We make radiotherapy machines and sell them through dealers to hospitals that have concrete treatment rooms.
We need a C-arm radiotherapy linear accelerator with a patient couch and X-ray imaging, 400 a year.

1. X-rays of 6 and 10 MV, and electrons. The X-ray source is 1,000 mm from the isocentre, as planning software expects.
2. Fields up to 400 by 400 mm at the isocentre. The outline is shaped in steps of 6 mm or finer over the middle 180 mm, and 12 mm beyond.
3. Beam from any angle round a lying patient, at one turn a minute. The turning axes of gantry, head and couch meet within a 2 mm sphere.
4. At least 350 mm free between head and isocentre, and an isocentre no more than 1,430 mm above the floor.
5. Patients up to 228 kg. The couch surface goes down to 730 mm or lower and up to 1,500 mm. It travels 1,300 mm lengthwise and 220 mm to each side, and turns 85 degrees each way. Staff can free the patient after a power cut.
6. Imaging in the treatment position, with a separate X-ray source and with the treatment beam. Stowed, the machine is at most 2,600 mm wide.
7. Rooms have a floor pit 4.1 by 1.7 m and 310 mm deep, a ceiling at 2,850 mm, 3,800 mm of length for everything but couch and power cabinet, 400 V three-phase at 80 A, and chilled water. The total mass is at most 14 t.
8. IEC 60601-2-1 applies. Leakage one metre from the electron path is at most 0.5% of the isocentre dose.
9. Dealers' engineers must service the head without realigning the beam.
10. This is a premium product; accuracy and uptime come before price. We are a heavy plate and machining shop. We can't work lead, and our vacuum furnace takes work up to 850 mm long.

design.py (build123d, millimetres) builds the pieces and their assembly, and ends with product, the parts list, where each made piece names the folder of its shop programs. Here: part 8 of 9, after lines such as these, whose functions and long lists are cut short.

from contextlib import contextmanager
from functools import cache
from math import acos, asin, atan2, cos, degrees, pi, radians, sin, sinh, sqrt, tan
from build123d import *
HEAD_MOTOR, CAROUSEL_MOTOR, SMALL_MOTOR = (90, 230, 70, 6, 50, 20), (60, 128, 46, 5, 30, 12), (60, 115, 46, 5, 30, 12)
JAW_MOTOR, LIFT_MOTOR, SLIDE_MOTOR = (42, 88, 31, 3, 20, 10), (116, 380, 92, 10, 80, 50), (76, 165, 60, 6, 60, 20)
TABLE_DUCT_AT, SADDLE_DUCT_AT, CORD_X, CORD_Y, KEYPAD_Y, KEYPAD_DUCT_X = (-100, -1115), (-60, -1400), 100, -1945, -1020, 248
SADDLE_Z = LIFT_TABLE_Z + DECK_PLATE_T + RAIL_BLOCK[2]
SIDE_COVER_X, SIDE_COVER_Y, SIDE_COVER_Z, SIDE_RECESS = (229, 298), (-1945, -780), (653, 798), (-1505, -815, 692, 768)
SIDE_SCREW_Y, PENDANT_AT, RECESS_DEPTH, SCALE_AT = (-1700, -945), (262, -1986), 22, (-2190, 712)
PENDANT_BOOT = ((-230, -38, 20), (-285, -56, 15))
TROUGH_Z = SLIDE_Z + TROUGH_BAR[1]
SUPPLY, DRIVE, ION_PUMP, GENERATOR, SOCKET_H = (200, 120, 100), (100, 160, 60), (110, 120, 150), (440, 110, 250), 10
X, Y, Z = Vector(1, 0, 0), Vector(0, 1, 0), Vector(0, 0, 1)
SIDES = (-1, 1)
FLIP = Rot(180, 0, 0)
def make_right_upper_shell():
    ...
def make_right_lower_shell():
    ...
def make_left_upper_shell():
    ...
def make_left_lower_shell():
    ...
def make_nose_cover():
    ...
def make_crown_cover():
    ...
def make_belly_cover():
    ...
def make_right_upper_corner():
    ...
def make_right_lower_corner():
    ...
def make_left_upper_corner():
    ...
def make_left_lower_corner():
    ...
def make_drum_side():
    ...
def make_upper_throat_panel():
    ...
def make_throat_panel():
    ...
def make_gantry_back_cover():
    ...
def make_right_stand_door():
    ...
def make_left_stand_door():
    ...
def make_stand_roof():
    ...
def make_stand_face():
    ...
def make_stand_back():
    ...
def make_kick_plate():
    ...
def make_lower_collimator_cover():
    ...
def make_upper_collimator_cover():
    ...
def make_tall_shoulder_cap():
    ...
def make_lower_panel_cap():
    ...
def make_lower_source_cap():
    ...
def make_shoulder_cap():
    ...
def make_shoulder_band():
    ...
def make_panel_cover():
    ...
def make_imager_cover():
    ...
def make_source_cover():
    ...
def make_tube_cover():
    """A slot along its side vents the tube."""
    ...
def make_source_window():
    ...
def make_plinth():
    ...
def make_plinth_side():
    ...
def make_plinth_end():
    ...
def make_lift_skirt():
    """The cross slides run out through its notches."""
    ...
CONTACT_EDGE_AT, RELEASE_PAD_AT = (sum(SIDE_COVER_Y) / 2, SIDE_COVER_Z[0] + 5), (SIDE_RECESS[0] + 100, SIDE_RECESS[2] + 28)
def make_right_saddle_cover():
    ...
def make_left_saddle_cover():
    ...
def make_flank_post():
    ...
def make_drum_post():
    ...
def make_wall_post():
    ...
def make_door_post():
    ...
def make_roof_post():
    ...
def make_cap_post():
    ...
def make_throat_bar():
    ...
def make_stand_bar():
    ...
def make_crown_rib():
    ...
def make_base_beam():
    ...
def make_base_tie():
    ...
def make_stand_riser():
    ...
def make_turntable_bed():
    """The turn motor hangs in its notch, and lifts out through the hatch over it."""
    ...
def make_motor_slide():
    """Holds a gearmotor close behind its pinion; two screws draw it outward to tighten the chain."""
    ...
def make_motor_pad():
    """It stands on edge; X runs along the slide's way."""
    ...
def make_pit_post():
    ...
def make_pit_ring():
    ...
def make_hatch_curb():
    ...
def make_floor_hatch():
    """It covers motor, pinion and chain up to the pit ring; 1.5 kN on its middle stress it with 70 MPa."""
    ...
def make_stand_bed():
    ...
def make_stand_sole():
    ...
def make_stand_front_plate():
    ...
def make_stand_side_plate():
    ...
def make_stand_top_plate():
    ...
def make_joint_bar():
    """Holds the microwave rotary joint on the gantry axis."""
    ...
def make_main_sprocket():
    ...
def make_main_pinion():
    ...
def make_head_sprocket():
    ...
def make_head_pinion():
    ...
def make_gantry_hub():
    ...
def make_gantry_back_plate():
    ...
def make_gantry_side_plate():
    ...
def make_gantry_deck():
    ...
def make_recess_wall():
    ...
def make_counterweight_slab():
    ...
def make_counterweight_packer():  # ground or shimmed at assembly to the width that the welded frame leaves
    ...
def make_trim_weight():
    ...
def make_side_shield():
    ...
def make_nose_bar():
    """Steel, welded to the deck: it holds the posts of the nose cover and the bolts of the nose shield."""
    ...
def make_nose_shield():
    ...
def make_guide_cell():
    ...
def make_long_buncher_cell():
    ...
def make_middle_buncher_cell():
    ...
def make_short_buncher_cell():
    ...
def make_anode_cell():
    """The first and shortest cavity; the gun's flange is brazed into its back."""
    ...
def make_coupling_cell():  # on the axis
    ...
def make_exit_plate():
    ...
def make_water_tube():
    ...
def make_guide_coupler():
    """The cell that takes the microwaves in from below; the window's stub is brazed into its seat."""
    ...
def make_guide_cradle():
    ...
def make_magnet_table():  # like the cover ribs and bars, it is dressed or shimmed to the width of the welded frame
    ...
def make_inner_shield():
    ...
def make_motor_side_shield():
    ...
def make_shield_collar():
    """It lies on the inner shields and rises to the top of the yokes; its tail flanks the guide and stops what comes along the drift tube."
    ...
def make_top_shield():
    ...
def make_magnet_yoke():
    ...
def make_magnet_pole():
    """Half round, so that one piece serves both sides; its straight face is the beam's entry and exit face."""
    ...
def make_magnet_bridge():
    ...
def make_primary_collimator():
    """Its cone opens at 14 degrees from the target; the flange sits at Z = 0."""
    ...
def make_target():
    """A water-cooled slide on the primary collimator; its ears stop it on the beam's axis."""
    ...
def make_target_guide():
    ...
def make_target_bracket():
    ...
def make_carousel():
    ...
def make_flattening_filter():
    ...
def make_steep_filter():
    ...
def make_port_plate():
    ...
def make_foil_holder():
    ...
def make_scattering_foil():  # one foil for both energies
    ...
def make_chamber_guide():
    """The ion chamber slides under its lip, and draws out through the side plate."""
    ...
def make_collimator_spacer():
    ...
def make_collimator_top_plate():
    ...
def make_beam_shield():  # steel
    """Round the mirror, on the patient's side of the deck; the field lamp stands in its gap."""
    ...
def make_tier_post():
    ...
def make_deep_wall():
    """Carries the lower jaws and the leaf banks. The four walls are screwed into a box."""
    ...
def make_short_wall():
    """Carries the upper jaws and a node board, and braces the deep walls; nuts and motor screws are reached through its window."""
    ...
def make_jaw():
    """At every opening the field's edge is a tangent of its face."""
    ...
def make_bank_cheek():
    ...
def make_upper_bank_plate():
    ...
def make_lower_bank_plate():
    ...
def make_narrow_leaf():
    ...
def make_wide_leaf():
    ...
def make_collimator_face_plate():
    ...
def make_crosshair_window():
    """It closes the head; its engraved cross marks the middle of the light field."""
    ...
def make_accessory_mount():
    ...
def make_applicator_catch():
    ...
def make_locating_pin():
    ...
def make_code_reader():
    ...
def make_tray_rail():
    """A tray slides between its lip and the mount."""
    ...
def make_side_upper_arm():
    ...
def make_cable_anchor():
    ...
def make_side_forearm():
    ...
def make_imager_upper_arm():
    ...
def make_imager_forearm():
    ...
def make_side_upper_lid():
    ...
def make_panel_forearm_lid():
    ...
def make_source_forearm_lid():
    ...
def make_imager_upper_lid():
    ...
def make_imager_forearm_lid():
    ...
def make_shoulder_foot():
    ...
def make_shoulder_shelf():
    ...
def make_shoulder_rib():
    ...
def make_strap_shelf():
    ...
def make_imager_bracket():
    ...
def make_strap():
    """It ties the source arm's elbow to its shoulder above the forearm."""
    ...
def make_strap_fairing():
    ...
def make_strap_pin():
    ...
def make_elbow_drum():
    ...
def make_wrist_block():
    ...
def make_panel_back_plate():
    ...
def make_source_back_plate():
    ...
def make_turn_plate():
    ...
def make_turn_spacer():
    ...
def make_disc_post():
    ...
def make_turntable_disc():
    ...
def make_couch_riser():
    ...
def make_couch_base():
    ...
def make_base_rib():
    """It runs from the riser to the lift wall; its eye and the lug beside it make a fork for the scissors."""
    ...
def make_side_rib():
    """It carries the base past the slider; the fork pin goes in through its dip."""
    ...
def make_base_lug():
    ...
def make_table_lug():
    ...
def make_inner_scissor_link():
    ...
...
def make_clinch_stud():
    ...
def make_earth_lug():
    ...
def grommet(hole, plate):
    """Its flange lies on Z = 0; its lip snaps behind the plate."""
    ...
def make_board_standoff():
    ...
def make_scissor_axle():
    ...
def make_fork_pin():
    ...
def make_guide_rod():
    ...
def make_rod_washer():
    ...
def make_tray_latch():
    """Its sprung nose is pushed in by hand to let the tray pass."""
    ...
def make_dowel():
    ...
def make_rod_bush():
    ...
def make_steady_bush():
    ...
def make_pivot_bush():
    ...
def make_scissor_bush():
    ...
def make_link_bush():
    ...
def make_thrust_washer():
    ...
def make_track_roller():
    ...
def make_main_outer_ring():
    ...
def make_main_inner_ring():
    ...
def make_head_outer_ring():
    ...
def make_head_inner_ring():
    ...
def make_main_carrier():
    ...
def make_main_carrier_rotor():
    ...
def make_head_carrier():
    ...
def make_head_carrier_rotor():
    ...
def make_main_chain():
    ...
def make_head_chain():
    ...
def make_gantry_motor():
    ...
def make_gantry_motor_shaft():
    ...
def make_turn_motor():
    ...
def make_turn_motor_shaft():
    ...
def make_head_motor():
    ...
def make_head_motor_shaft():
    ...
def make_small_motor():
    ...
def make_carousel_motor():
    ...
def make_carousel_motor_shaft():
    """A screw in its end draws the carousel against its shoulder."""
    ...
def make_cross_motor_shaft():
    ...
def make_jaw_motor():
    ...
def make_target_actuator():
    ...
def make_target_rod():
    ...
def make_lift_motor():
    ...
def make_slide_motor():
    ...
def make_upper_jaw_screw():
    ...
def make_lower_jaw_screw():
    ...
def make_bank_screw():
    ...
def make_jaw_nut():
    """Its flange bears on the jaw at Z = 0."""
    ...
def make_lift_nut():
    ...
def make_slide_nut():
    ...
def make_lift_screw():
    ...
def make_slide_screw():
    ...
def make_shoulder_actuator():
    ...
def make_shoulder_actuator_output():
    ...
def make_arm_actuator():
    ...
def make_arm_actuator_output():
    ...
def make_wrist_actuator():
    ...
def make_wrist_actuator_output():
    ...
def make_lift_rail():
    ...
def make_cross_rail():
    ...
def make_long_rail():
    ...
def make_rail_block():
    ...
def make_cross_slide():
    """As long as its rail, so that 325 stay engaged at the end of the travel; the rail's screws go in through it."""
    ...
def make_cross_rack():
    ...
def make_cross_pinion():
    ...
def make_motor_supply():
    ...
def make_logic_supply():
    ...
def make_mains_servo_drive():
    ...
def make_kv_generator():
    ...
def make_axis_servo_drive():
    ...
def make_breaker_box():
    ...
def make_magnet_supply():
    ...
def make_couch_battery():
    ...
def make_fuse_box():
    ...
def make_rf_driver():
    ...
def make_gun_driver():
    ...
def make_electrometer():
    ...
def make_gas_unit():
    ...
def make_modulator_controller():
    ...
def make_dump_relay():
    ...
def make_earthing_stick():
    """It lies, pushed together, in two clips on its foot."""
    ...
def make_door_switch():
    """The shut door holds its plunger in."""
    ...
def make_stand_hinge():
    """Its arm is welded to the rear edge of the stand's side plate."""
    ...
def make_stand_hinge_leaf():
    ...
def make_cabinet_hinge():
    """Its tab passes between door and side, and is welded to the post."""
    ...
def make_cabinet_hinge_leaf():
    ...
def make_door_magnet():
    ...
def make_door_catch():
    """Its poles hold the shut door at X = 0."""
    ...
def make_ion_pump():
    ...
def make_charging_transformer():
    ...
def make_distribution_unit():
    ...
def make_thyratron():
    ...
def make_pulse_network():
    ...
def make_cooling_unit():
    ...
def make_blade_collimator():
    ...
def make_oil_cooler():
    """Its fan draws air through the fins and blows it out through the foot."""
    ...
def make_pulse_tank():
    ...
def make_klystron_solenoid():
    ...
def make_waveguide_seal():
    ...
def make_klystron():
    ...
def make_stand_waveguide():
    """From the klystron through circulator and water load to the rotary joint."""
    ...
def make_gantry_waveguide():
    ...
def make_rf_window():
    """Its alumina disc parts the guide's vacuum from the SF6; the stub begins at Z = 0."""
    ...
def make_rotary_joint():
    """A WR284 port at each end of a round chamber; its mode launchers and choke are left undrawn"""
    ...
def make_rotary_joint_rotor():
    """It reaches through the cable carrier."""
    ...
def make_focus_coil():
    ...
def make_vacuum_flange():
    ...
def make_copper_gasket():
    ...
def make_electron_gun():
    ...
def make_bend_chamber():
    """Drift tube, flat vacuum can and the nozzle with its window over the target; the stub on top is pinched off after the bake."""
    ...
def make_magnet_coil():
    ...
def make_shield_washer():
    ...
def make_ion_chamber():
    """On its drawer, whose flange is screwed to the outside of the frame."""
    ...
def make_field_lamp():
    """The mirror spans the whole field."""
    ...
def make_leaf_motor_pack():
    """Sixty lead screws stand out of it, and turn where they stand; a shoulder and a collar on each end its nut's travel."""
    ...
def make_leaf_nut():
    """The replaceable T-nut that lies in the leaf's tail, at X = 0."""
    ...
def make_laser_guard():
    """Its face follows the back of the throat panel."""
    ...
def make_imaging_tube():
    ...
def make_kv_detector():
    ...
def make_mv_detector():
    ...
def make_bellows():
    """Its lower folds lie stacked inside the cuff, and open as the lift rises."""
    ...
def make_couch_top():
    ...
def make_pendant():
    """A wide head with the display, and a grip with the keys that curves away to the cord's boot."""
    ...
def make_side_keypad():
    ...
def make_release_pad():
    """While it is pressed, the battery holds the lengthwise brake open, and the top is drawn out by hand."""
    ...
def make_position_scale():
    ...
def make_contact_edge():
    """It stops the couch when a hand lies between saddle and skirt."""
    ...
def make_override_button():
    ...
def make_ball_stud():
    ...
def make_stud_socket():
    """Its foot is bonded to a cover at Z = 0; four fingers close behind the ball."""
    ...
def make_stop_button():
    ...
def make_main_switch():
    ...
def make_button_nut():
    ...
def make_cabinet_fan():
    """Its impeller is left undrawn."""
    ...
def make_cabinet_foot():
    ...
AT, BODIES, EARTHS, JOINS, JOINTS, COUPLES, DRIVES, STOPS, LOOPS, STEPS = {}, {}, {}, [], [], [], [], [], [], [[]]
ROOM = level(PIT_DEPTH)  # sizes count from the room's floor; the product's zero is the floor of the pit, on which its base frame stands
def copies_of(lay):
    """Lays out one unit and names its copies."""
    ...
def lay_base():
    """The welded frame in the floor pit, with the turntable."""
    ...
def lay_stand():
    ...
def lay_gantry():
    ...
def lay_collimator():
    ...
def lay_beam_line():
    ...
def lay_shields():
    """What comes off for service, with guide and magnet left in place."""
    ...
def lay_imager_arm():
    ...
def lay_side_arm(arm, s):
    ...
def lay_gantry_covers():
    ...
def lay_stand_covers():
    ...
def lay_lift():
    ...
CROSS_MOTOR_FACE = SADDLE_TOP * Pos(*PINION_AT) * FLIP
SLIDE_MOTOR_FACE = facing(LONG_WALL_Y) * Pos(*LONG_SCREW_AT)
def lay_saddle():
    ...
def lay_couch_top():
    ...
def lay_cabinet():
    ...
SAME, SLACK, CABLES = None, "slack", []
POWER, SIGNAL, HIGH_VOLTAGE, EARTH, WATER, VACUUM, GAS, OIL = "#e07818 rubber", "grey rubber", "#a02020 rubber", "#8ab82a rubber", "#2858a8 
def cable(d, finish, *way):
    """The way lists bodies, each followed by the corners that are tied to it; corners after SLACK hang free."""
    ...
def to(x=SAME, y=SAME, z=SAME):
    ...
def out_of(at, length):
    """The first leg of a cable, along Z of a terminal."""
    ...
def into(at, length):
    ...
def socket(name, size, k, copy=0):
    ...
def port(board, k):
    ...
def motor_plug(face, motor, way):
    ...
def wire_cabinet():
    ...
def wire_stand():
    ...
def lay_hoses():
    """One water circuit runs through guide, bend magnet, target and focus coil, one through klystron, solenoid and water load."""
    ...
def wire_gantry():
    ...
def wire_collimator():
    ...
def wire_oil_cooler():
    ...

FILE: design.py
def wire_couch():
    outlet = [socket("Axis servo drive", DRIVE, k, 1) for k in range(10)]
    cable(6, POWER, "saddle", *out_of(outlet[9], 35), *into(motor_plug(CROSS_MOTOR_FACE, SMALL_MOTOR, -Y), 100))
    cable(8, POWER, "saddle", *out_of(outlet[3], 32), to(x=-100), *into(motor_plug(SLIDE_MOTOR_FACE, SLIDE_MOTOR, -X), 151))
    cable(6, SIGNAL, "saddle", *out_of(outlet[0], 30), *into(port("couch", 4), 88))
    for s in SIDES:
        grip = AT["Pendant"][s > 0] * Pos(0, PENDANT_BOOT[1][1], PENDANT_BOOT[1][0]) * FLIP
        cable(14, "#d4d5d3 rubber", "saddle", *out_of(grip, 240), to(s * CORD_X, CORD_Y), to(z=TROUGH_Z - 14), *into(port("couch", 1 + s), 94))
        keypad = (s * (SIDE_COVER_X[1] - RECESS_DEPTH), KEYPAD_Y - 60, sum(SIDE_RECESS[2:]) / 2)
        cable(4, SIGNAL, "saddle", keypad, to(x=s * KEYPAD_DUCT_X), to(z=SADDLE_Z - 8), to(SADDLE_DUCT_AT[0] + 22 * s, SADDLE_DUCT_AT[1] - 15), to(z=TROUGH_Z - 4), *into(port("couch", 4 + s), 104))
        cable(4, SIGNAL, "saddle", (s * SIDE_COVER_X[1], *CONTACT_EDGE_AT), to(x=s * KEYPAD_DUCT_X), to(SADDLE_DUCT_AT[0] + 22 * s, SADDLE_DUCT_AT[1] + 15), to(z=TROUGH_Z - 25), *into(outlet[6 + s], 25))
        cable(5, POWER, "saddle", AT["Release pad"][s > 0].position, to(x=s * KEYPAD_DUCT_X), to(z=SADDLE_Z - 8), to(SADDLE_DUCT_AT[0] + 32 * s), to(z=TROUGH_Z - 12), *into(outlet[1 + (s > 0)], 38))


def cables():
    for wire in (wire_cabinet, wire_stand, lay_hoses, wire_gantry, wire_oil_cooler, wire_collimator, wire_couch):
        wire()
    return CABLES


# ======== Materials, finishes and catalogue names ========
PLASTIC, STEEL, MILD, ALLOY, STAINLESS = "ABS V0", "structural steel S355", "mild steel S235", "aluminium 6061-T6", "stainless steel 304"
TUNGSTEN = "tungsten"  # sintered stock of the machinable, non-magnetic heavy alloy
WHITE, BEIGE, ENAMEL, FRAME, GREY, BLACK, MOTOR = "#eceded plastic", "#b3aa94 plastic", "#e9ebeb paint", "#d8d8d2 paint", "#85888b paint", "black paint", "dark grey paint"
MAIN_BEARING = "sealed, preloaded slewing bearing 710 x 950 x 98 with centring spigot and magnetic ring encoder"
HEAD_BEARING = "sealed crossed-roller slewing bearing 400 x 540 x 55 with magnetic ring encoder"
GANTRY_UNIT = "servo gearmotor 400 V 1.5 kW, planetary gearbox 400:1, spring brake, encoder"
TURN_UNIT = "right-angle servo gearmotor 48 V 200 W with driver, gearbox 800:1, spring brake, encoder"
HEAD_UNIT = "servo gearmotor 48 V 150 W, planetary gearbox 150:1, spring brake, encoder"
SMALL_UNIT = "servo gearmotor 48 V 40 W, planetary gearbox 150:1, spring brake, encoder"
CAROUSEL_UNIT = "servo actuator 48 V 40 W, backlash-free strain wave gearbox 100:1, spring brake, absolute output encoder"
JAW_UNIT = "servo motor 48 V 40 W with driver, gearbox 8:1, brake, two encoders and lead screw Tr10x2 with preloaded flange nut"
TARGET_UNIT = "linear servo actuator 48 V 20 W, stroke 22, with self-locking lead screw, encoder and two end switches"
LIFT_UNIT = "servo gearmotor 400 V 1.5 kW, planetary gearbox 60:1, brake, encoder, roller thrust bearing, high-load ball screw 50x10 (15 turns, 200 kN dynamic, 580 kN static) with safety nut"
SLIDE_UNIT = "servo gearmotor 48 V 100 W, planetary gearbox 10:1, brake, encoder and ball screw 20x20"
SHOULDER_UNIT = "hollow-shaft servo actuator 48 V 400 W with driver, cycloidal reducer 1500:1 for 1000 N m, crossed-roller bearing, brake, two encoders"
ARM_UNIT = "hollow-shaft servo actuator 48 V 400 W with driver, cycloidal reducer 1500:1, crossed-roller bearing, brake, two encoders"
WRIST_UNIT = "hollow-shaft servo actuator 48 V 150 W with driver, cycloidal reducer 1500:1, crossed-roller bearing, brake, two encoders"
LEAF_UNIT = "60-axis servo motor pack 48 V, 1.5 W an axis, with drivers, gearboxes, encoders and self-locking lead screws"
GUIDEWAY, RACK_SET, RF_JOINT = "linear guide size 25, rail and ball carriage", "rack and pinion set, module 2, 20 teeth", "WR284 rotary joint with ball bearings"
CROSS_GUIDE = "crossed-roller linear guide 48 x 36 x 570, rail and full-length slide, stroke 245 each way"
ARM_HINGE, TAB_HINGE = (f"steel hinge 12 x 60 with weld-on {leaf}" for leaf in ("arm", "tabs"))
MAIN_WIND_UP = "rotary energy chain module 170 x 690 x 205, 380 degrees, harnessed with six cables and two hoses, with plugs and couplings in both flanges"
HEAD_WIND_UP = "rotary energy chain module 290 x 384 x 86, 360 degrees, harnessed, with plugs in both flanges"


def made(name, material, finish):
    return {"folder": name.lower().replace(" ", "_"), "material": material, "finish": finish}


def bought(name, grams, finish, threads=()):
    return {"bought": name, "grams": grams, "finish": finish, **({"threads": threads} if threads else {})}


if __name__ == "__main__":
    lay_base()
    lay_stand()
    lay_gantry()
    lay_beam_line()
    lay_collimator()
    lay_shields()
    lay_imager_arm()
    lay_gantry_covers()
    lay_side_arm("source", -1)
    lay_side_arm("panel", 1)
    lay_stand_covers()
    lay_lift()
    lay_saddle()
    lay_couch_top()
    modulator = copies_of(lay_cabinet)

    assembly = Compound(children=[
        ROOM * AT["Turntable bed"][0] * make_turntable_bed(),  # Turntable bed-1
        *[ROOM * at * piece for piece in [make_base_beam()] for at in AT["Base beam"]],  # Base beam
        *[ROOM * at * piece for piece in [make_base_tie()] for at in AT["Base tie"]],  # Base tie
        *[ROOM * at * piece for piece in [make_stand_riser()] for at in AT["Stand riser"]],  # Stand riser
        ROOM * AT["Stand bed"][0] * make_stand_bed(),  # Stand bed-1
        *[ROOM * at * piece for piece in [make_pit_post()] for at in AT["Pit post"]],  # Pit post
        *[ROOM * at * piece for piece in [make_motor_pad()] for at in AT["Motor pad"]],  # Motor pad
        *[ROOM * at * piece for piece in [make_hatch_curb()] for at in AT["Hatch curb"]],  # Hatch curb
        ROOM * AT["Pit ring"][0] * make_pit_ring(),  # Pit ring-1
        *[ROOM * at * piece for piece in [make_motor_slide()] for at in AT["Motor slide"]],  # Motor slide
        ROOM * AT["Turn motor"][0] * make_turn_motor(),  # Turn motor-1
        ROOM * AT["Turn motor shaft"][0] * make_turn_motor_shaft(),  # Turn motor shaft-1
        *[ROOM * at * piece for piece in [screw("Cap", 12, 45)] for at in AT["Cap screw M12x45"]],  # Cap screw M12x45
        *[ROOM * at * piece for piece in [make_large_washer()] for at in AT["Large washer"]],  # Large washer
        *[ROOM * at * piece for piece in [screw("Cap", 10, 65)] for at in AT["Cap screw M10x65"]],  # Cap screw M10x65
        *[ROOM * at * piece for piece in [make_main_outer_ring()] for at in AT["Main outer ring"]],  # Main outer ring
        *[ROOM * at * piece for piece in [make_main_inner_ring()] for at in AT["Main inner ring"]],  # Main inner ring
        *[ROOM * at * piece for piece in [screw("Cap", 16, 80)] for at in AT["Cap screw M16x80"]],  # Cap screw M16x80
        *[ROOM * at * piece for piece in [make_main_sprocket()] for at in AT["Main sprocket"]],  # Main sprocket
        *[ROOM * at * piece for piece in [make_main_pinion()] for at in AT["Main pinion"]],  # Main pinion
        *[ROOM * at * piece for piece in [screw("Set", 8, 16)] for at in AT["Set screw M8x16"]],  # Set screw M8x16
        *[ROOM * at * piece for piece in [make_main_chain()] for at in AT["Main chain"]],  # Main chain
        ROOM * AT["Turn plate"][0] * make_turn_plate(),  # Turn plate-1
        ROOM * AT["Turn spacer"][0] * make_turn_spacer(),  # Turn spacer-1
        ROOM * AT["Couch riser"][0] * make_couch_riser(),  # Couch riser-1
        *[ROOM * at * piece for piece in [make_disc_post()] for at in AT["Disc post"]],  # Disc post
        *[ROOM * at * piece for piece in [screw("Cap", 16, 120)] for at in AT["Cap screw M16x120"]],  # Cap screw M16x120
        ROOM * AT["Turntable disc"][0] * make_turntable_disc(),  # Turntable disc-1
        *[ROOM * at * piece for piece in [screw("Sunk", 5, 16)] for at in AT["Sunk screw M5x16"]],  # Sunk screw M5x16
        *[ROOM * at * piece for piece in [screw("Sunk", 4, 16)] for at in AT["White screw M4x16"]],  # White screw M4x16
        *[ROOM * at * piece for piece in [screw("Sunk", 6, 20)] for at in AT["White screw M6x20"]],  # White screw M6x20
        *[ROOM * at * piece for piece in [screw("Sunk", 5, 12)] for at in AT["White screw M5x12"]],  # White screw M5x12
        ROOM * AT["Floor hatch"][0] * make_floor_hatch(),  # Floor hatch-1
        ROOM * AT["Stand sole"][0] * make_stand_sole(),  # Stand sole-1
        ROOM * AT["Stand front plate"][0] * make_stand_front_plate(),  # Stand front plate-1
        ROOM * AT["Joint bar"][0] * make_joint_bar(),  # Joint bar-1
        *[ROOM * at * piece for piece in [make_stand_side_plate()] for at in AT["Stand side plate"]],  # Stand side plate
        ROOM * AT["Stand top plate"][0] * make_stand_top_plate(),  # Stand top plate-1
        *[ROOM * at * piece for piece in [make_stand_bar()] for at in AT["Stand bar"]],  # Stand bar
        *[ROOM * at * piece for piece in [make_wall_post()] for at in AT["Wall post"]],  # Wall post
        *[ROOM * at * piece for piece in [make_roof_post()] for at in AT["Roof post"]],  # Roof post
        *[ROOM * at * piece for piece in [make_door_post()] for at in AT["Door post"]],  # Door post
        *[ROOM * at * piece for piece in [screw("Cap", 16, 40)] for at in AT["Cap screw M16x40"]],  # Cap screw M16x40
        *[ROOM * at * piece for piece in [screw("Cap", 20, 60)] for at in AT["Cap screw M20x60"]],  # Cap screw M20x60
        ROOM * AT["Gantry motor"][0] * make_gantry_motor(),  # Gantry motor-1
        ROOM * AT["Gantry motor shaft"][0] * make_gantry_motor_shaft(),  # Gantry motor shaft-1
        ROOM * AT["Motor supply"][0] * make_motor_supply(),  # Motor supply-1
        *[ROOM * at * piece for piece in [screw("Cap", 5, 12)] for at in AT["Cap screw M5x12"]],  # Cap screw M5x12
        ROOM * AT["Logic supply"][0] * make_logic_supply(),  # Logic supply-1
        ROOM * AT["Mains servo drive"][0] * make_mains_servo_drive(),  # Mains servo drive-1
        ROOM * AT["KV generator"][0] * make_kv_generator(),  # KV generator-1
        ROOM * AT["Breaker box"][0] * make_breaker_box(),  # Breaker box-1
        ROOM * AT["Fuse box"][0] * make_fuse_box(),  # Fuse box-1
        *[ROOM * at * piece for piece in [make_earth_lug()] for at in AT["Earth lug"]],  # Earth lug
        *[ROOM * at * piece for piece in [screw("Cap", 6, 10)] for at in AT["Cap screw M6x10"]],  # Cap screw M6x10
        *[ROOM * at * piece for piece in [make_board_standoff()] for at in AT["Board standoff"]],  # Board standoff
        *[ROOM * at * piece for piece in [make_node_board()] for at in AT["Node board"]],  # Node board
        *[ROOM * at * piece for piece in [screw("Cap", 3, 6)] for at in AT["Cap screw M3x6"]],  # Cap screw M3x6
        ROOM * AT["Rotary joint"][0] * make_rotary_joint(),  # Rotary joint-1
        ROOM * AT["Rotary joint rotor"][0] * make_rotary_joint_rotor(),  # Rotary joint rotor-1
        *[ROOM * at * piece for piece in [screw("Cap", 6, 25)] for at in AT["Cap screw M6x25"]],  # Cap screw M6x25
        ROOM * AT["Main carrier"][0] * make_main_carrier(),  # Main carrier-1
        ROOM * AT["Main carrier rotor"][0] * make_main_carrier_rotor(),  # Main carrier rotor-1
        *[ROOM * at * piece for piece in [screw("Cap", 6, 70)] for at in AT["Cap screw M6x70"]],  # Cap screw M6x70
        ROOM * AT["Cooling unit"][0] * make_cooling_unit(),  # Cooling unit-1
        *[ROOM * at * piece for piece in [screw("Cap", 8, 16)] for at in AT["Cap screw M8x16"]],  # Cap screw M8x16
        ROOM * AT["Pulse tank"][0] * make_pulse_tank(),  # Pulse tank-1
        ROOM * AT["Klystron solenoid"][0] * make_klystron_solenoid(),  # Klystron solenoid-1
        *[ROOM * at * piece for piece in [screw("Cap", 10, 35)] for at in AT["Cap screw M10x35"]],  # Cap screw M10x35
        ROOM * AT["Klystron"][0] * make_klystron(),  # Klystron-1
        *[ROOM * at * piece for piece in [screw("Cap", 8, 25)] for at in AT["Cap screw M8x25"]],  # Cap screw M8x25
        ROOM * AT["Stand waveguide"][0] * make_stand_waveguide(),  # Stand waveguide-1
        *[ROOM * at * piece for piece in [make_waveguide_seal()] for at in AT["Waveguide seal"]],  # Waveguide seal
        *[ROOM * at * piece for piece in [screw("Cap", 6, 20)] for at in AT["Cap screw M6x20"]],  # Cap screw M6x20
        ROOM * AT["RF driver"][0] * make_rf_driver(),  # RF driver-1
        *[ROOM * at * piece for piece in [make_door_switch()] for at in AT["Door switch"]],  # Door switch
        *[ROOM * at * piece for piece in [make_stand_hinge()] for at in AT["Stand hinge"]],  # Stand hinge
        *[ROOM * at * piece for piece in [make_stand_hinge_leaf()] for at in AT["Stand hinge leaf"]],  # Stand hinge leaf
        *[ROOM * at * piece for piece in [make_cabinet_hinge()] for at in AT["Cabinet hinge"]],  # Cabinet hinge
        *[ROOM * at * piece for piece in [make_cabinet_hinge_leaf()] for at in AT["Cabinet hinge leaf"]],  # Cabinet hinge leaf
        *[ROOM * at * piece for piece in [make_door_magnet()] for at in AT["Door magnet"]],  # Door magnet
        *[ROOM * at * piece for piece in [make_door_catch()] for at in AT["Door catch"]],  # Door catch
        *[ROOM * at * piece for piece in [screw("Cap", 5, 40)] for at in AT["Cap screw M5x40"]],  # Cap screw M5x40
        ROOM * AT["Gas unit"][0] * make_gas_unit(),  # Gas unit-1
        ROOM * AT["Couch battery"][0] * make_couch_battery(),  # Couch battery-1
        ROOM * AT["Stand face"][0] * make_stand_face(),  # Stand face-1
        *[ROOM * at * piece for piece in [screw("Button", 5, 12)] for at in AT["Button screw M5x12"]],  # Button screw M5x12
        ROOM * AT["Gantry back plate"][0] * make_gantry_back_plate(),  # Gantry back plate-1
        ROOM * AT["Gantry hub"][0] * make_gantry_hub(),  # Gantry hub-1
        *[ROOM * at * piece for piece in [make_gantry_side_plate()] for at in AT["Gantry side plate"]],  # Gantry side plate
        ROOM * AT["Gantry deck"][0] * make_gantry_deck(),  # Gantry deck-1
        ROOM * AT["Nose bar"][0] * make_nose_bar(),  # Nose bar-1
        ROOM * AT["Recess wall"][0] * make_recess_wall(),  # Recess wall-1
        ROOM * AT["Imager bracket"][0] * make_imager_bracket(),  # Imager bracket-1
        *[ROOM * at * piece for piece in [make_flank_post()] for at in AT["Flank post"]],  # Flank post
        *[ROOM * at * piece for piece in [make_drum_post()] for at in AT["Drum post"]],  # Drum post
        ROOM * AT["Gantry back cover"][0] * make_gantry_back_cover(),  # Gantry back cover-1
        *[ROOM * at * piece for piece in [screw("Cap", 16, 200)] for at in AT["Cap screw M16x200"]],  # Cap screw M16x200
        *[ROOM * at * piece for piece in [screw("Cap", 6, 60)] for at in AT["Cap screw M6x60"]],  # Cap screw M6x60
        *[ROOM * at * piece for piece in [make_counterweight_slab()] for at in AT["Counterweight slab"]],  # Counterweight slab
        ROOM * AT["Counterweight packer"][0] * make_counterweight_packer(),  # Counterweight packer-1
        *[ROOM * at * piece for piece in [make_weight_rod()] for at in AT["Weight rod"]],  # Weight rod
        *[ROOM * at * piece for piece in [make_weight_nut()] for at in AT["Weight nut"]],  # Weight nut
        *[ROOM * at * piece for piece in [make_trim_weight()] for at in AT["Trim weight"]],  # Trim weight
        *[ROOM * at * piece for piece in [screw("Cap", 16, 110)] for at in AT["Cap screw M16x110"]],  # Cap screw M16x110
        *[ROOM * at * piece for piece in [make_axis_servo_drive()] for at in AT["Axis servo drive"]],  # Axis servo drive
        *[ROOM * at * piece for piece in [make_magnet_supply()] for at in AT["Magnet supply"]],  # Magnet supply
        ROOM * AT["Gantry waveguide"][0] * make_gantry_waveguide(),  # Gantry waveguide-1
        *[ROOM * at * piece for piece in [make_chamber_guide()] for at in AT["Chamber guide"]],  # Chamber guide
        *[ROOM * at * piece for piece in [screw("Cap", 5, 20)] for at in AT["Cap screw M5x20"]],  # Cap screw M5x20
        ROOM * AT["Magnet table"][0] * make_magnet_table(),  # Magnet table-1
        ROOM * AT["Primary collimator"][0] * make_primary_collimator(),  # Primary collimator-1
        ROOM * AT["Target"][0] * make_target(),  # Target-1
        ROOM * AT["Target guide"][0] * make_target_guide(),  # Target guide-1
        ROOM * AT["Target bracket"][0] * make_target_bracket(),  # Target bracket-1
        ROOM * AT["Carousel motor"][0] * make_carousel_motor(),  # Carousel motor-1
        ROOM * AT["Carousel motor shaft"][0] * make_carousel_motor_shaft(),  # Carousel motor shaft-1
        ROOM * AT["Target actuator"][0] * make_target_actuator(),  # Target actuator-1
        ROOM * AT["Target rod"][0] * make_target_rod(),  # Target rod-1
        *[ROOM * at * piece for piece in [make_magnet_yoke()] for at in AT["Magnet yoke"]],  # Magnet yoke
        *[ROOM * at * piece for piece in [make_magnet_pole()] for at in AT["Magnet pole"]],  # Magnet pole
        *[ROOM * at * piece for piece in [screw("Cap", 8, 55)] for at in AT["Cap screw M8x55"]],  # Cap screw M8x55
        *[ROOM * at * piece for piece in [make_magnet_coil()] for at in AT["Magnet coil"]],  # Magnet coil
        *[ROOM * at * piece for piece in [screw("Cap", 6, 50)] for at in AT["Cap screw M6x50"]],  # Cap screw M6x50
        *[ROOM * at * piece for piece in [screw("Cap", 10, 50)] for at in AT["Cap screw M10x50"]],  # Cap screw M10x50
        ROOM * AT["Carousel"][0] * make_carousel(),  # Carousel-1
        ROOM * AT["Flattening filter"][0] * make_flattening_filter(),  # Flattening filter-1
        ROOM * AT["Steep filter"][0] * make_steep_filter(),  # Steep filter-1
        ROOM * AT["Port plate"][0] * make_port_plate(),  # Port plate-1
        ROOM * AT["Foil holder"][0] * make_foil_holder(),  # Foil holder-1
        ROOM * AT["Scattering foil"][0] * make_scattering_foil(),  # Scattering foil-1
        *[ROOM * at * piece for piece in [make_small_washer()] for at in AT["Small washer"]],  # Small washer
        *[ROOM * at * piece for piece in [screw("Cap", 12, 60)] for at in AT["Cap screw M12x60"]],  # Cap screw M12x60
        *[ROOM * at * piece for piece in [make_side_shield()] for at in AT["Side shield"]],  # Side shield
        *[ROOM * at * piece for piece in [make_ion_pump()] for at in AT["Ion pump"]],  # Ion pump
        ROOM * AT["Gun driver"][0] * make_gun_driver(),  # Gun driver-1
        ROOM * AT["Electrometer"][0] * make_electrometer(),  # Electrometer-1
        *[ROOM * at * piece for piece in [make_vacuum_flange()] for at in AT["Vacuum flange"]],  # Vacuum flange
        ROOM * AT["Exit plate"][0] * make_exit_plate(),  # Exit plate-1
        *[ROOM * at * piece for piece in [make_guide_cell()] for at in AT["Guide cell"]],  # Guide cell
        *[ROOM * at * piece for piece in [make_coupling_cell()] for at in AT["Coupling cell"]],  # Coupling cell
        ROOM * AT["Guide coupler"][0] * make_guide_coupler(),  # Guide coupler-1
        ROOM * AT["Long buncher cell"][0] * make_long_buncher_cell(),  # Long buncher cell-1
        ROOM * AT["Middle buncher cell"][0] * make_middle_buncher_cell(),  # Middle buncher cell-1
        ROOM * AT["Short buncher cell"][0] * make_short_buncher_cell(),  # Short buncher cell-1
        ROOM * AT["Anode cell"][0] * make_anode_cell(),  # Anode cell-1
        ROOM * AT["RF window"][0] * make_rf_window(),  # RF window-1
        *[ROOM * at * piece for piece in [make_water_tube()] for at in AT["Water tube"]],  # Water tube
        *[ROOM * at * piece for piece in [make_guide_cradle()] for at in AT["Guide cradle"]],  # Guide cradle
        ROOM * AT["Focus coil"][0] * make_focus_coil(),  # Focus coil-1
        *[ROOM * at * piece for piece in [screw("Cap", 8, 35)] for at in AT["Cap screw M8x35"]],  # Cap screw M8x35
        *[ROOM * at * piece for piece in [screw("Set", 8, 25)] for at in AT["Set screw M8x25"]],  # Set screw M8x25
        *[ROOM * at * piece for piece in [make_copper_gasket()] for at in AT["Copper gasket"]],  # Copper gasket
        ROOM * AT["Electron gun"][0] * make_electron_gun(),  # Electron gun-1
        ROOM * AT["Bend chamber"][0] * make_bend_chamber(),  # Bend chamber-1
        *[ROOM * at * piece for piece in [screw("Cap", 8, 50)] for at in AT["Cap screw M8x50"]],  # Cap screw M8x50
        ROOM * AT["Head motor"][0] * make_head_motor(),  # Head motor-1
        ROOM * AT["Head motor shaft"][0] * make_head_motor_shaft(),  # Head motor shaft-1
        *[ROOM * at * piece for piece in [screw("Cap", 6, 40)] for at in AT["Cap screw M6x40"]],  # Cap screw M6x40
        ROOM * AT["Collimator top plate"][0] * make_collimator_top_plate(),  # Collimator top plate-1
        ROOM * AT["Field lamp"][0] * make_field_lamp(),  # Field lamp-1
        ROOM * AT["Beam shield"][0] * make_beam_shield(),  # Beam shield-1
        *[ROOM * at * piece for piece in [screw("Sunk", 8, 25)] for at in AT["Sunk screw M8x25"]],  # Sunk screw M8x25
        ROOM * AT["Head carrier"][0] * make_head_carrier(),  # Head carrier-1
        ROOM * AT["Head carrier rotor"][0] * make_head_carrier_rotor(),  # Head carrier rotor-1
        *[ROOM * at * piece for piece in [make_deep_wall()] for at in AT["Deep wall"]],  # Deep wall
        *[ROOM * at * piece for piece in [make_short_wall()] for at in AT["Short wall"]],  # Short wall
        *[ROOM * at * piece for piece in [screw("Button", 8, 30)] for at in AT["Button screw M8x30"]],  # Button screw M8x30
        *[ROOM * at * piece for piece in [make_dowel()] for at in AT["Dowel"]],  # Dowel
        *[ROOM * at * piece for piece in [screw("Button", 8, 25)] for at in AT["Button screw M8x25"]],  # Button screw M8x25
        *[ROOM * at * piece for piece in [make_jaw()] for at in AT["Jaw"]],  # Jaw
        *[ROOM * at * piece for piece in [make_rod_bush()] for at in AT["Rod bush"]],  # Rod bush
        *[ROOM * at * piece for piece in [make_guide_rod()] for at in AT["Guide rod"]],  # Guide rod
        *[ROOM * at * piece for piece in [make_rod_washer()] for at in AT["Rod washer"]],  # Rod washer
        *[ROOM * at * piece for piece in [make_jaw_nut()] for at in AT["Jaw nut"]],  # Jaw nut
        *[ROOM * at * piece for piece in [make_jaw_motor()] for at in AT["Jaw motor"]],  # Jaw motor
        *[ROOM * at * piece for piece in [make_upper_jaw_screw()] for at in AT["Upper jaw screw"]],  # Upper jaw screw
        *[ROOM * at * piece for piece in [screw("Cap", 3, 20)] for at in AT["Cap screw M3x20"]],  # Cap screw M3x20
        *[ROOM * at * piece for piece in [screw("Cap", 4, 16)] for at in AT["Cap screw M4x16"]],  # Cap screw M4x16
        *[ROOM * at * piece for piece in [make_lower_jaw_screw()] for at in AT["Lower jaw screw"]],  # Lower jaw screw
        *[ROOM * at * piece for piece in [make_leaf_motor_pack()] for at in AT["Leaf motor pack"]],  # Leaf motor pack
        *[ROOM * at * piece for piece in [make_leaf_nut()] for at in AT["Leaf nut"]],  # Leaf nut
        *[ROOM * at * piece for piece in [make_wide_leaf()] for at in AT["Wide leaf"]],  # Wide leaf
        *[ROOM * at * piece for piece in [make_narrow_leaf()] for at in AT["Narrow leaf"]],  # Narrow leaf
        *[ROOM * at * piece for piece in [make_bank_cheek()] for at in AT["Bank cheek"]],  # Bank cheek
        *[ROOM * at * piece for piece in [make_lower_bank_plate()] for at in AT["Lower bank plate"]],  # Lower bank plate
        *[ROOM * at * piece for piece in [make_upper_bank_plate()] for at in AT["Upper bank plate"]],  # Upper bank plate
        *[ROOM * at * piece for piece in [make_bank_screw()] for at in AT["Bank screw"]],  # Bank screw
        ROOM * AT["Collimator face plate"][0] * make_collimator_face_plate(),  # Collimator face plate-1
        *[ROOM * at * piece for piece in [screw("Sunk", 6, 20)] for at in AT["Sunk screw M6x20"]],  # Sunk screw M6x20
        ROOM * AT["Crosshair window"][0] * make_crosshair_window(),  # Crosshair window-1
        *[ROOM * at * piece for piece in [make_tier_post()] for at in AT["Tier post"]],  # Tier post
        ROOM * AT["Collimator spacer"][0] * make_collimator_spacer(),  # Collimator spacer-1
        ROOM * AT["Head sprocket"][0] * make_head_sprocket(),  # Head sprocket-1
        ROOM * AT["Head outer ring"][0] * make_head_outer_ring(),  # Head outer ring-1
        ROOM * AT["Head inner ring"][0] * make_head_inner_ring(),  # Head inner ring-1
        *[ROOM * at * piece for piece in [screw("Cap", 8, 80)] for at in AT["Cap screw M8x80"]],  # Cap screw M8x80
        ROOM * AT["Head pinion"][0] * make_head_pinion(),  # Head pinion-1
        ROOM * AT["Set screw M5x8"][0] * screw("Set", 5, 8),  # Set screw M5x8-1
        ROOM * AT["Head chain"][0] * make_head_chain(),  # Head chain-1
        ROOM * AT["Nose shield"][0] * make_nose_shield(),  # Nose shield-1
        *[ROOM * at * piece for piece in [make_shield_washer()] for at in AT["Shield washer"]],  # Shield washer
        *[ROOM * at * piece for piece in [screw("Cap", 16, 180)] for at in AT["Cap screw M16x180"]],  # Cap screw M16x180
        ROOM * AT["Inner shield"][0] * make_inner_shield(),  # Inner shield-1
        ROOM * AT["Motor side shield"][0] * make_motor_side_shield(),  # Motor side shield-1
        ROOM * AT["Shield collar"][0] * make_shield_collar(),  # Shield collar-1
        *[ROOM * at * piece for piece in [screw("Cap", 16, 280)] for at in AT["Cap screw M16x280"]],  # Cap screw M16x280
        ROOM * AT["Magnet bridge"][0] * make_magnet_bridge(),  # Magnet bridge-1
        ROOM * AT["Top shield"][0] * make_top_shield(),  # Top shield-1
        *[ROOM * at * piece for piece in [screw("Sunk", 10, 60)] for at in AT["Sunk screw M10x60"]],  # Sunk screw M10x60
        ROOM * AT["Ion chamber"][0] * make_ion_chamber(),  # Ion chamber-1
        *[ROOM * at * piece for piece in [make_arm_actuator()] for at in AT["Arm actuator"]],  # Arm actuator
        *[ROOM * at * piece for piece in [make_arm_actuator_output()] for at in AT["Arm actuator output"]],  # Arm actuator output
        *[ROOM * at * piece for piece in [screw("Sunk", 8, 20)] for at in AT["Sunk screw M8x20"]],  # Sunk screw M8x20
        ROOM * AT["Imager upper arm"][0] * make_imager_upper_arm(),  # Imager upper arm-1
        ROOM * AT["Imager forearm"][0] * make_imager_forearm(),  # Imager forearm-1
        *[ROOM * at * piece for piece in [make_wrist_actuator()] for at in AT["Wrist actuator"]],  # Wrist actuator
        *[ROOM * at * piece for piece in [make_wrist_actuator_output()] for at in AT["Wrist actuator output"]],  # Wrist actuator output
        *[ROOM * at * piece for piece in [screw("Cap", 10, 30)] for at in AT["Cap screw M10x30"]],  # Cap screw M10x30
        ROOM * AT["Imager forearm lid"][0] * make_imager_forearm_lid(),  # Imager forearm lid-1
        *[ROOM * at * piece for piece in [make_wrist_block()] for at in AT["Wrist block"]],  # Wrist block
        *[ROOM * at * piece for piece in [make_panel_back_plate()] for at in AT["Panel back plate"]],  # Panel back plate
        ROOM * AT["MV detector"][0] * make_mv_detector(),  # MV detector-1
        ROOM * AT["Imager cover"][0] * make_imager_cover(),  # Imager cover-1
        *[ROOM * at * piece for piece in [screw("Button", 4, 12)] for at in AT["Button screw M4x12"]],  # Button screw M4x12
        *[ROOM * at * piece for piece in [screw("Cap", 8, 90)] for at in AT["Cap screw M8x90"]],  # Cap screw M8x90
        ROOM * AT["Imager upper lid"][0] * make_imager_upper_lid(),  # Imager upper lid-1
        *[ROOM * at * piece for piece in [screw("Button", 6, 16)] for at in AT["Button screw M6x16"]],  # Button screw M6x16
        *[ROOM * at * piece for piece in [make_crown_rib()] for at in AT["Crown rib"]],  # Crown rib
        *[ROOM * at * piece for piece in [make_throat_bar()] for at in AT["Throat bar"]],  # Throat bar
        *[ROOM * at * piece for piece in [screw("Cap", 5, 50)] for at in AT["Cap screw M5x50"]],  # Cap screw M5x50
        ROOM * AT["Crown cover"][0] * make_crown_cover(),  # Crown cover-1
        ROOM * AT["Belly cover"][0] * make_belly_cover(),  # Belly cover-1
        ROOM * AT["Nose cover"][0] * make_nose_cover(),  # Nose cover-1
        *[ROOM * at * piece for piece in [make_ball_stud()] for at in AT["Ball stud"]],  # Ball stud
        *[ROOM * at * piece for piece in [make_stud_socket()] for at in AT["Stud socket"]],  # Stud socket
        ROOM * AT["Throat panel"][0] * make_throat_panel(),  # Throat panel-1
        ROOM * AT["Laser guard"][0] * make_laser_guard(),  # Laser guard-1
        ROOM * AT["Upper throat panel"][0] * make_upper_throat_panel(),  # Upper throat panel-1
        ROOM * AT["Left upper shell"][0] * make_left_upper_shell(),  # Left upper shell-1
        ROOM * AT["Left lower shell"][0] * make_left_lower_shell(),  # Left lower shell-1
        *[ROOM * at * piece for piece in [make_override_button()] for at in AT["Override button"]],  # Override button
        *[ROOM * at * piece for piece in [make_drum_side()] for at in AT["Drum side"]],  # Drum side
        ROOM * AT["Left upper corner"][0] * make_left_upper_corner(),  # Left upper corner-1
        ROOM * AT["Left lower corner"][0] * make_left_lower_corner(),  # Left lower corner-1
        ROOM * AT["Right upper corner"][0] * make_right_upper_corner(),  # Right upper corner-1
        ROOM * AT["Right lower corner"][0] * make_right_lower_corner(),  # Right lower corner-1
        ROOM * AT["Right upper shell"][0] * make_right_upper_shell(),  # Right upper shell-1
        ROOM * AT["Right lower shell"][0] * make_right_lower_shell(),  # Right lower shell-1
        ROOM * AT["Upper collimator cover"][0] * make_upper_collimator_cover(),  # Upper collimator cover-1
        ROOM * AT["Lower collimator cover"][0] * make_lower_collimator_cover(),  # Lower collimator cover-1
        ROOM * AT["Accessory mount"][0] * make_accessory_mount(),  # Accessory mount-1
        *[ROOM * at * piece for piece in [make_applicator_catch()] for at in AT["Applicator catch"]],  # Applicator catch
        *[ROOM * at * piece for piece in [make_tray_latch()] for at in AT["Tray latch"]],  # Tray latch

        ROOM * AT["Code reader"][0] * make_code_reader(),  # Code reader-1
        *[ROOM * at * piece for piece in [make_locating_pin()] for at in AT["Locating pin"]],  # Locating pin
        *[ROOM * at * piece for piece in [make_tray_rail()] for at in AT["Tray rail"]],  # Tray rail
        *[ROOM * at * piece for piece in [screw("Sunk", 6, 35)] for at in AT["Sunk screw M6x35"]],  # Sunk screw M6x35
        *[ROOM * at * piece for piece in [make_shoulder_foot()] for at in AT["Shoulder foot"]],  # Shoulder foot
        *[ROOM * at * piece for piece in [make_shoulder_shelf()] for at in AT["Shoulder shelf"]],  # Shoulder shelf
        *[ROOM * at * piece for piece in [make_shoulder_rib()] for at in AT["Shoulder rib"]],  # Shoulder rib
        *[ROOM * at * piece for piece in [make_cap_post()] for at in AT["Cap post"]],  # Cap post
        ROOM * AT["Strap shelf"][0] * make_strap_shelf(),  # Strap shelf-1
        *[ROOM * at * piece for piece in [make_shoulder_actuator()] for at in AT["Shoulder actuator"]],  # Shoulder actuator
        *[ROOM * at * piece for piece in [make_shoulder_actuator_output()] for at in AT["Shoulder actuator output"]],  # Shoulder actuator output
        ROOM * AT["Shoulder band"][0] * make_shoulder_band(),  # Shoulder band-1
        *[ROOM * at * piece for piece in [make_side_upper_arm()] for at in AT["Side upper arm"]],  # Side upper arm
        *[ROOM * at * piece for piece in [make_cable_anchor()] for at in AT["Cable anchor"]],  # Cable anchor
        *[ROOM * at * piece for piece in [make_side_upper_lid()] for at in AT["Side upper lid"]],  # Side upper lid
        *[ROOM * at * piece for piece in [make_side_forearm()] for at in AT["Side forearm"]],  # Side forearm
        ROOM * AT["Source forearm lid"][0] * make_source_forearm_lid(),  # Source forearm lid-1
        ROOM * AT["Elbow drum"][0] * make_elbow_drum(),  # Elbow drum-1
        ROOM * AT["Source back plate"][0] * make_source_back_plate(),  # Source back plate-1
        ROOM * AT["Grommet 32x10"][0] * grommet(32, 10),  # Grommet 32x10-1
        ROOM * AT["Imaging tube"][0] * make_imaging_tube(),  # Imaging tube-1
        *[ROOM * at * piece for piece in [screw("Cap", 8, 20)] for at in AT["Cap screw M8x20"]],  # Cap screw M8x20
        ROOM * AT["Blade collimator"][0] * make_blade_collimator(),  # Blade collimator-1
        ROOM * AT["Oil cooler"][0] * make_oil_cooler(),  # Oil cooler-1
        ROOM * AT["Source cover"][0] * make_source_cover(),  # Source cover-1
        ROOM * AT["Source window"][0] * make_source_window(),  # Source window-1
        ROOM * AT["Tube cover"][0] * make_tube_cover(),  # Tube cover-1
        ROOM * AT["Strap"][0] * make_strap(),  # Strap-1
        ROOM * AT["Strap fairing"][0] * make_strap_fairing(),  # Strap fairing-1
        *[ROOM * at * piece for piece in [make_pivot_bush()] for at in AT["Pivot bush"]],  # Pivot bush
        *[ROOM * at * piece for piece in [screw("Cap", 8, 70)] for at in AT["Cap screw M8x70"]],  # Cap screw M8x70
        *[ROOM * at * piece for piece in [make_strap_pin()] for at in AT["Strap pin"]],  # Strap pin
        ROOM * AT["Shoulder cap"][0] * make_shoulder_cap(),  # Shoulder cap-1
        ROOM * AT["Lower source cap"][0] * make_lower_source_cap(),  # Lower source cap-1
        ROOM * AT["Panel forearm lid"][0] * make_panel_forearm_lid(),  # Panel forearm lid-1
        ROOM * AT["KV detector"][0] * make_kv_detector(),  # KV detector-1
        ROOM * AT["Panel cover"][0] * make_panel_cover(),  # Panel cover-1
        ROOM * AT["Tall shoulder cap"][0] * make_tall_shoulder_cap(),  # Tall shoulder cap-1
        ROOM * AT["Lower panel cap"][0] * make_lower_panel_cap(),  # Lower panel cap-1
        *[ROOM * at * piece for piece in [make_kick_plate()] for at in AT["Kick plate"]],  # Kick plate
        ROOM * AT["Left stand door"][0] * make_left_stand_door(),  # Left stand door-1
        *[ROOM * at * piece for piece in [make_stop_button()] for at in AT["Stop button"]],  # Stop button
        *[ROOM * at * piece for piece in [make_button_nut()] for at in AT["Button nut"]],  # Button nut
        ROOM * AT["Right stand door"][0] * make_right_stand_door(),  # Right stand door-1
        ROOM * AT["Stand roof"][0] * make_stand_roof(),  # Stand roof-1
        ROOM * AT["Stand back"][0] * make_stand_back(),  # Stand back-1
        ROOM * AT["Couch base"][0] * make_couch_base(),  # Couch base-1
        ROOM * AT["Lift wall"][0] * make_lift_wall(),  # Lift wall-1
        *[ROOM * at * piece for piece in [make_side_rib()] for at in AT["Side rib"]],  # Side rib
        *[ROOM * at * piece for piece in [make_base_rib()] for at in AT["Base rib"]],  # Base rib
        *[ROOM * at * piece for piece in [make_scissor_bush()] for at in AT["Scissor bush"]],  # Scissor bush
        *[ROOM * at * piece for piece in [make_base_lug()] for at in AT["Base lug"]],  # Base lug
        *[ROOM * at * piece for piece in [make_rail_block()] for at in AT["Rail block"]],  # Rail block
        *[ROOM * at * piece for piece in [make_lift_rail()] for at in AT["Lift rail"]],  # Lift rail
        ROOM * AT["Lift nut"][0] * make_lift_nut(),  # Lift nut-1
        ROOM * AT["Lift motor"][0] * make_lift_motor(),  # Lift motor-1
        ROOM * AT["Lift screw"][0] * make_lift_screw(),  # Lift screw-1
        *[ROOM * at * piece for piece in [make_inner_scissor_link()] for at in AT["Inner scissor link"]],  # Inner scissor link
        *[ROOM * at * piece for piece in [make_scissor_tie()] for at in AT["Scissor tie"]],  # Scissor tie
        *[ROOM * at * piece for piece in [make_link_bush()] for at in AT["Link bush"]],  # Link bush
        *[ROOM * at * piece for piece in [make_scissor_axle()] for at in AT["Scissor axle"]],  # Scissor axle
        *[ROOM * at * piece for piece in [make_thrust_washer()] for at in AT["Thrust washer"]],  # Thrust washer
        ROOM * AT["Lift slider"][0] * make_lift_slider(),  # Lift slider-1
        *[ROOM * at * piece for piece in [make_outer_scissor_link()] for at in AT["Outer scissor link"]],  # Outer scissor link
        *[ROOM * at * piece for piece in [make_end_washer()] for at in AT["End washer"]],  # End washer
        *[ROOM * at * piece for piece in [make_fork_pin()] for at in AT["Fork pin"]],  # Fork pin
        ROOM * AT["Plinth"][0] * make_plinth(),  # Plinth-1
        ROOM * AT["Plinth end"][0] * make_plinth_end(),  # Plinth end-1
        *[ROOM * at * piece for piece in [make_plinth_side()] for at in AT["Plinth side"]],  # Plinth side
        ROOM * AT["Bellows"][0] * make_bellows(),  # Bellows-1
        ROOM * AT["Lift table"][0] * make_lift_table(),  # Lift table-1
        *[ROOM * at * piece for piece in [make_table_lug()] for at in AT["Table lug"]],  # Table lug
        *[ROOM * at * piece for piece in [make_roller_track()] for at in AT["Roller track"]],  # Roller track
        *[ROOM * at * piece for piece in [grommet(90, 12)] for at in AT["Grommet 90x12"]],  # Grommet 90x12
        *[ROOM * at * piece for piece in [make_track_roller()] for at in AT["Track roller"]],  # Track roller
        *[ROOM * at * piece for piece in [make_scissor_pin()] for at in AT["Scissor pin"]],  # Scissor pin
        *[ROOM * at * piece for piece in [make_cross_rail()] for at in AT["Cross rail"]],  # Cross rail
        *[ROOM * at * piece for piece in [make_cross_slide()] for at in AT["Cross slide"]],  # Cross slide
        ROOM * AT["Cross rack"][0] * make_cross_rack(),  # Cross rack-1
        ROOM * AT["Lift skirt"][0] * make_lift_skirt(),  # Lift skirt-1
        ROOM * AT["Saddle plate"][0] * make_saddle_plate(),  # Saddle plate-1
        ROOM * AT["Slide wall"][0] * make_slide_wall(),  # Slide wall-1
        ROOM * AT["Trough floor"][0] * make_trough_floor(),  # Trough floor-1
        ROOM * AT["Trough end"][0] * make_trough_end(),  # Trough end-1
        *[ROOM * at * piece for piece in [make_beam_end()] for at in AT["Beam end"]],  # Beam end
        ROOM * AT["Tail plate"][0] * make_tail_plate(),  # Tail plate-1
        ROOM * AT["Tail box"][0] * make_tail_box(),  # Tail box-1
        *[ROOM * at * piece for piece in [make_slide_beam()] for at in AT["Slide beam"]],  # Slide beam
        *[ROOM * at * piece for piece in [make_beam_cap()] for at in AT["Beam cap"]],  # Beam cap
        *[ROOM * at * piece for piece in [make_rail_pad()] for at in AT["Rail pad"]],  # Rail pad
        ROOM * AT["Screw steady"][0] * make_screw_steady(),  # Screw steady-1
        ROOM * AT["Steady bush"][0] * make_steady_bush(),  # Steady bush-1
        ROOM * AT["Small motor"][0] * make_small_motor(),  # Small motor-1
        ROOM * AT["Cross motor shaft"][0] * make_cross_motor_shaft(),  # Cross motor shaft-1
        ROOM * AT["Cross pinion"][0] * make_cross_pinion(),  # Cross pinion-1
        *[ROOM * at * piece for piece in [grommet(22, 12)] for at in AT["Grommet 22x12"]],  # Grommet 22x12
        *[ROOM * at * piece for piece in [screw("Cap", 16, 60)] for at in AT["Cap screw M16x60"]],  # Cap screw M16x60
        *[ROOM * at * piece for piece in [make_large_nut()] for at in AT["Large nut"]],  # Large nut
        *[ROOM * at * piece for piece in [make_long_rail()] for at in AT["Long rail"]],  # Long rail
        ROOM * AT["Nut bracket"][0] * make_nut_bracket(),  # Nut bracket-1
        ROOM * AT["Slide nut"][0] * make_slide_nut(),  # Slide nut-1
        ROOM * AT["Slide motor"][0] * make_slide_motor(),  # Slide motor-1
        ROOM * AT["Slide screw"][0] * make_slide_screw(),  # Slide screw-1
        *[ROOM * at * piece for piece in [make_trough_bar()] for at in AT["Trough bar"]],  # Trough bar
        ROOM * AT["Wide trough lid"][0] * make_wide_trough_lid(),  # Wide trough lid-1
        *[ROOM * at * piece for piece in [screw("Button", 4, 30)] for at in AT["Button screw M4x30"]],  # Button screw M4x30
        *[ROOM * at * piece for piece in [make_rail_guard()] for at in AT["Rail guard"]],  # Rail guard
        *[ROOM * at * piece for piece in [make_guard_strip()] for at in AT["Guard strip"]],  # Guard strip
        ROOM * AT["Narrow trough lid"][0] * make_narrow_trough_lid(),  # Narrow trough lid-1
        ROOM * AT["Carriage plate"][0] * make_carriage_plate(),  # Carriage plate-1
        *[ROOM * at * piece for piece in [screw("Cap", 6, 30)] for at in AT["Cap screw M6x30"]],  # Cap screw M6x30
        *[ROOM * at * piece for piece in [make_top_bearer()] for at in AT["Top bearer"]],  # Top bearer
        *[ROOM * at * piece for piece in [make_rail_clamp()] for at in AT["Rail clamp"]],  # Rail clamp
        *[ROOM * at * piece for piece in [make_accessory_rail()] for at in AT["Accessory rail"]],  # Accessory rail
        ROOM * AT["Couch top"][0] * make_couch_top(),  # Couch top-1
        ROOM * AT["Left saddle cover"][0] * make_left_saddle_cover(),  # Left saddle cover-1
        *[ROOM * at * piece for piece in [make_side_keypad()] for at in AT["Side keypad"]],  # Side keypad
        *[ROOM * at * piece for piece in [make_release_pad()] for at in AT["Release pad"]],  # Release pad
        *[ROOM * at * piece for piece in [make_contact_edge()] for at in AT["Contact edge"]],  # Contact edge
        *[ROOM * at * piece for piece in [make_position_scale()] for at in AT["Position scale"]],  # Position scale
        *[ROOM * at * piece for piece in [make_pendant()] for at in AT["Pendant"]],  # Pendant
        ROOM * AT["Right saddle cover"][0] * make_right_saddle_cover(),  # Right saddle cover-1
        ROOM * AT["Cabinet floor"][0] * make_cabinet_floor(),  # Cabinet floor-1
        *[ROOM * at * piece for piece in [make_cabinet_post()] for at in AT["Cabinet post"]],  # Cabinet post
        ROOM * AT["Cabinet shelf"][0] * make_cabinet_shelf(),  # Cabinet shelf-1
        ROOM * AT["Cabinet roof"][0] * make_cabinet_roof(),  # Cabinet roof-1
        ROOM * AT["Cabinet mullion"][0] * make_cabinet_mullion(),  # Cabinet mullion-1
        *[ROOM * at * piece for piece in [grommet(110, 10)] for at in AT["Grommet 110x10"]],  # Grommet 110x10
        ROOM * AT["Charging transformer"][0] * make_charging_transformer(),  # Charging transformer-1
        ROOM * AT["Distribution unit"][0] * make_distribution_unit(),  # Distribution unit-1
        ROOM * AT["Pulse network"][0] * make_pulse_network(),  # Pulse network-1
        ROOM * AT["Thyratron"][0] * make_thyratron(),  # Thyratron-1
        ROOM * AT["Modulator controller"][0] * make_modulator_controller(),  # Modulator controller-1
        ROOM * AT["Dump relay"][0] * make_dump_relay(),  # Dump relay-1
        *[ROOM * at * piece for piece in [make_earthing_stick()] for at in AT["Earthing stick"]],  # Earthing stick
        *[ROOM * at * piece for piece in [make_cabinet_foot()] for at in AT["Cabinet foot"]],  # Cabinet foot
        *[ROOM * at * piece for piece in [make_cabinet_side()] for at in AT["Cabinet side"]],  # Cabinet side
        *[ROOM * at * piece for piece in [make_clinch_stud()] for at in AT["Clinch stud"]],  # Clinch stud
        *[ROOM * at * piece for piece in [make_small_nut()] for at in AT["Small nut"]],  # Small nut
        *[ROOM * at * piece for piece in [make_cabinet_fan()] for at in AT["Cabinet fan"]],  # Cabinet fan
        *[ROOM * at * piece for piece in [screw("Button", 5, 8)] for at in AT["Button screw M5x8"]],  # Button screw M5x8
        ROOM * AT["Cabinet back"][0] * make_cabinet_back(),  # Cabinet back-1
        ROOM * AT["Upper cabinet door"][0] * make_upper_cabinet_door(),  # Upper cabinet door-1
        ROOM * AT["Lower cabinet door"][0] * make_lower_cabinet_door(),  # Lower cabinet door-1
        ROOM * AT["Cabinet switch panel"][0] * make_cabinet_switch_panel(),  # Cabinet switch panel-1
        ROOM * AT["Main switch"][0] * make_main_switch(),  # Main switch-1
    ])

    product = {
        "name": "C-arm radiotherapy linear accelerator",
        "yearly": 400,
        "pieces": {
            "Turntable bed": made("Turntable bed", STEEL, GREY),
            "Base beam": made("Base beam", STEEL, GREY),
            "Base tie": made("Base tie", STEEL, GREY),
            "Stand riser": made("Stand riser", STEEL, GREY),
            "Stand bed": made("Stand bed", STEEL, GREY),
            "Pit post": made("Pit post", STEEL, GREY),
            "Pit ring": made("Pit ring", STEEL, GREY),
            "Hatch curb": made("Hatch curb", STEEL, GREY),
            "Floor hatch": made("Floor hatch", STEEL, GREY),
            "Motor pad": made("Motor pad", STEEL, GREY),
            "Motor slide": made("Motor slide", STEEL, GREY),
            "Main sprocket": made("Main sprocket", "steel C45", "blackened steel"),
            "Main pinion": made("Main pinion", "steel C45", "blackened steel"),
            "Turn plate": made("Turn plate", STEEL, GREY),
            "Turn spacer": made("Turn spacer", STEEL, GREY),
            "Couch riser": made("Couch riser", STEEL, GREY),
            "Disc post": made("Disc post", STEEL, GREY),
            "Turntable disc": made("Turntable disc", STEEL, "#aeb8c0 paint"),
            "Stand sole": made("Stand sole", STEEL, FRAME),
            "Stand front plate": made("Stand front plate", STEEL, FRAME),
            "Joint bar": made("Joint bar", STEEL, FRAME),
            "Stand side plate": made("Stand side plate", STEEL, FRAME),
            "Stand top plate": made("Stand top plate", STEEL, FRAME),
            "Stand bar": made("Stand bar", STEEL, FRAME),
            "Wall post": made("Wall post", STEEL, FRAME),
            "Roof post": made("Roof post", STEEL, FRAME),
            "Door post": made("Door post", STEEL, FRAME),
            "Node board": made("Node board", "FR4", "green plastic"),
            "Stand face": made("Stand face", PLASTIC, WHITE),
            "Gantry back plate": made("Gantry back plate", STEEL, FRAME),
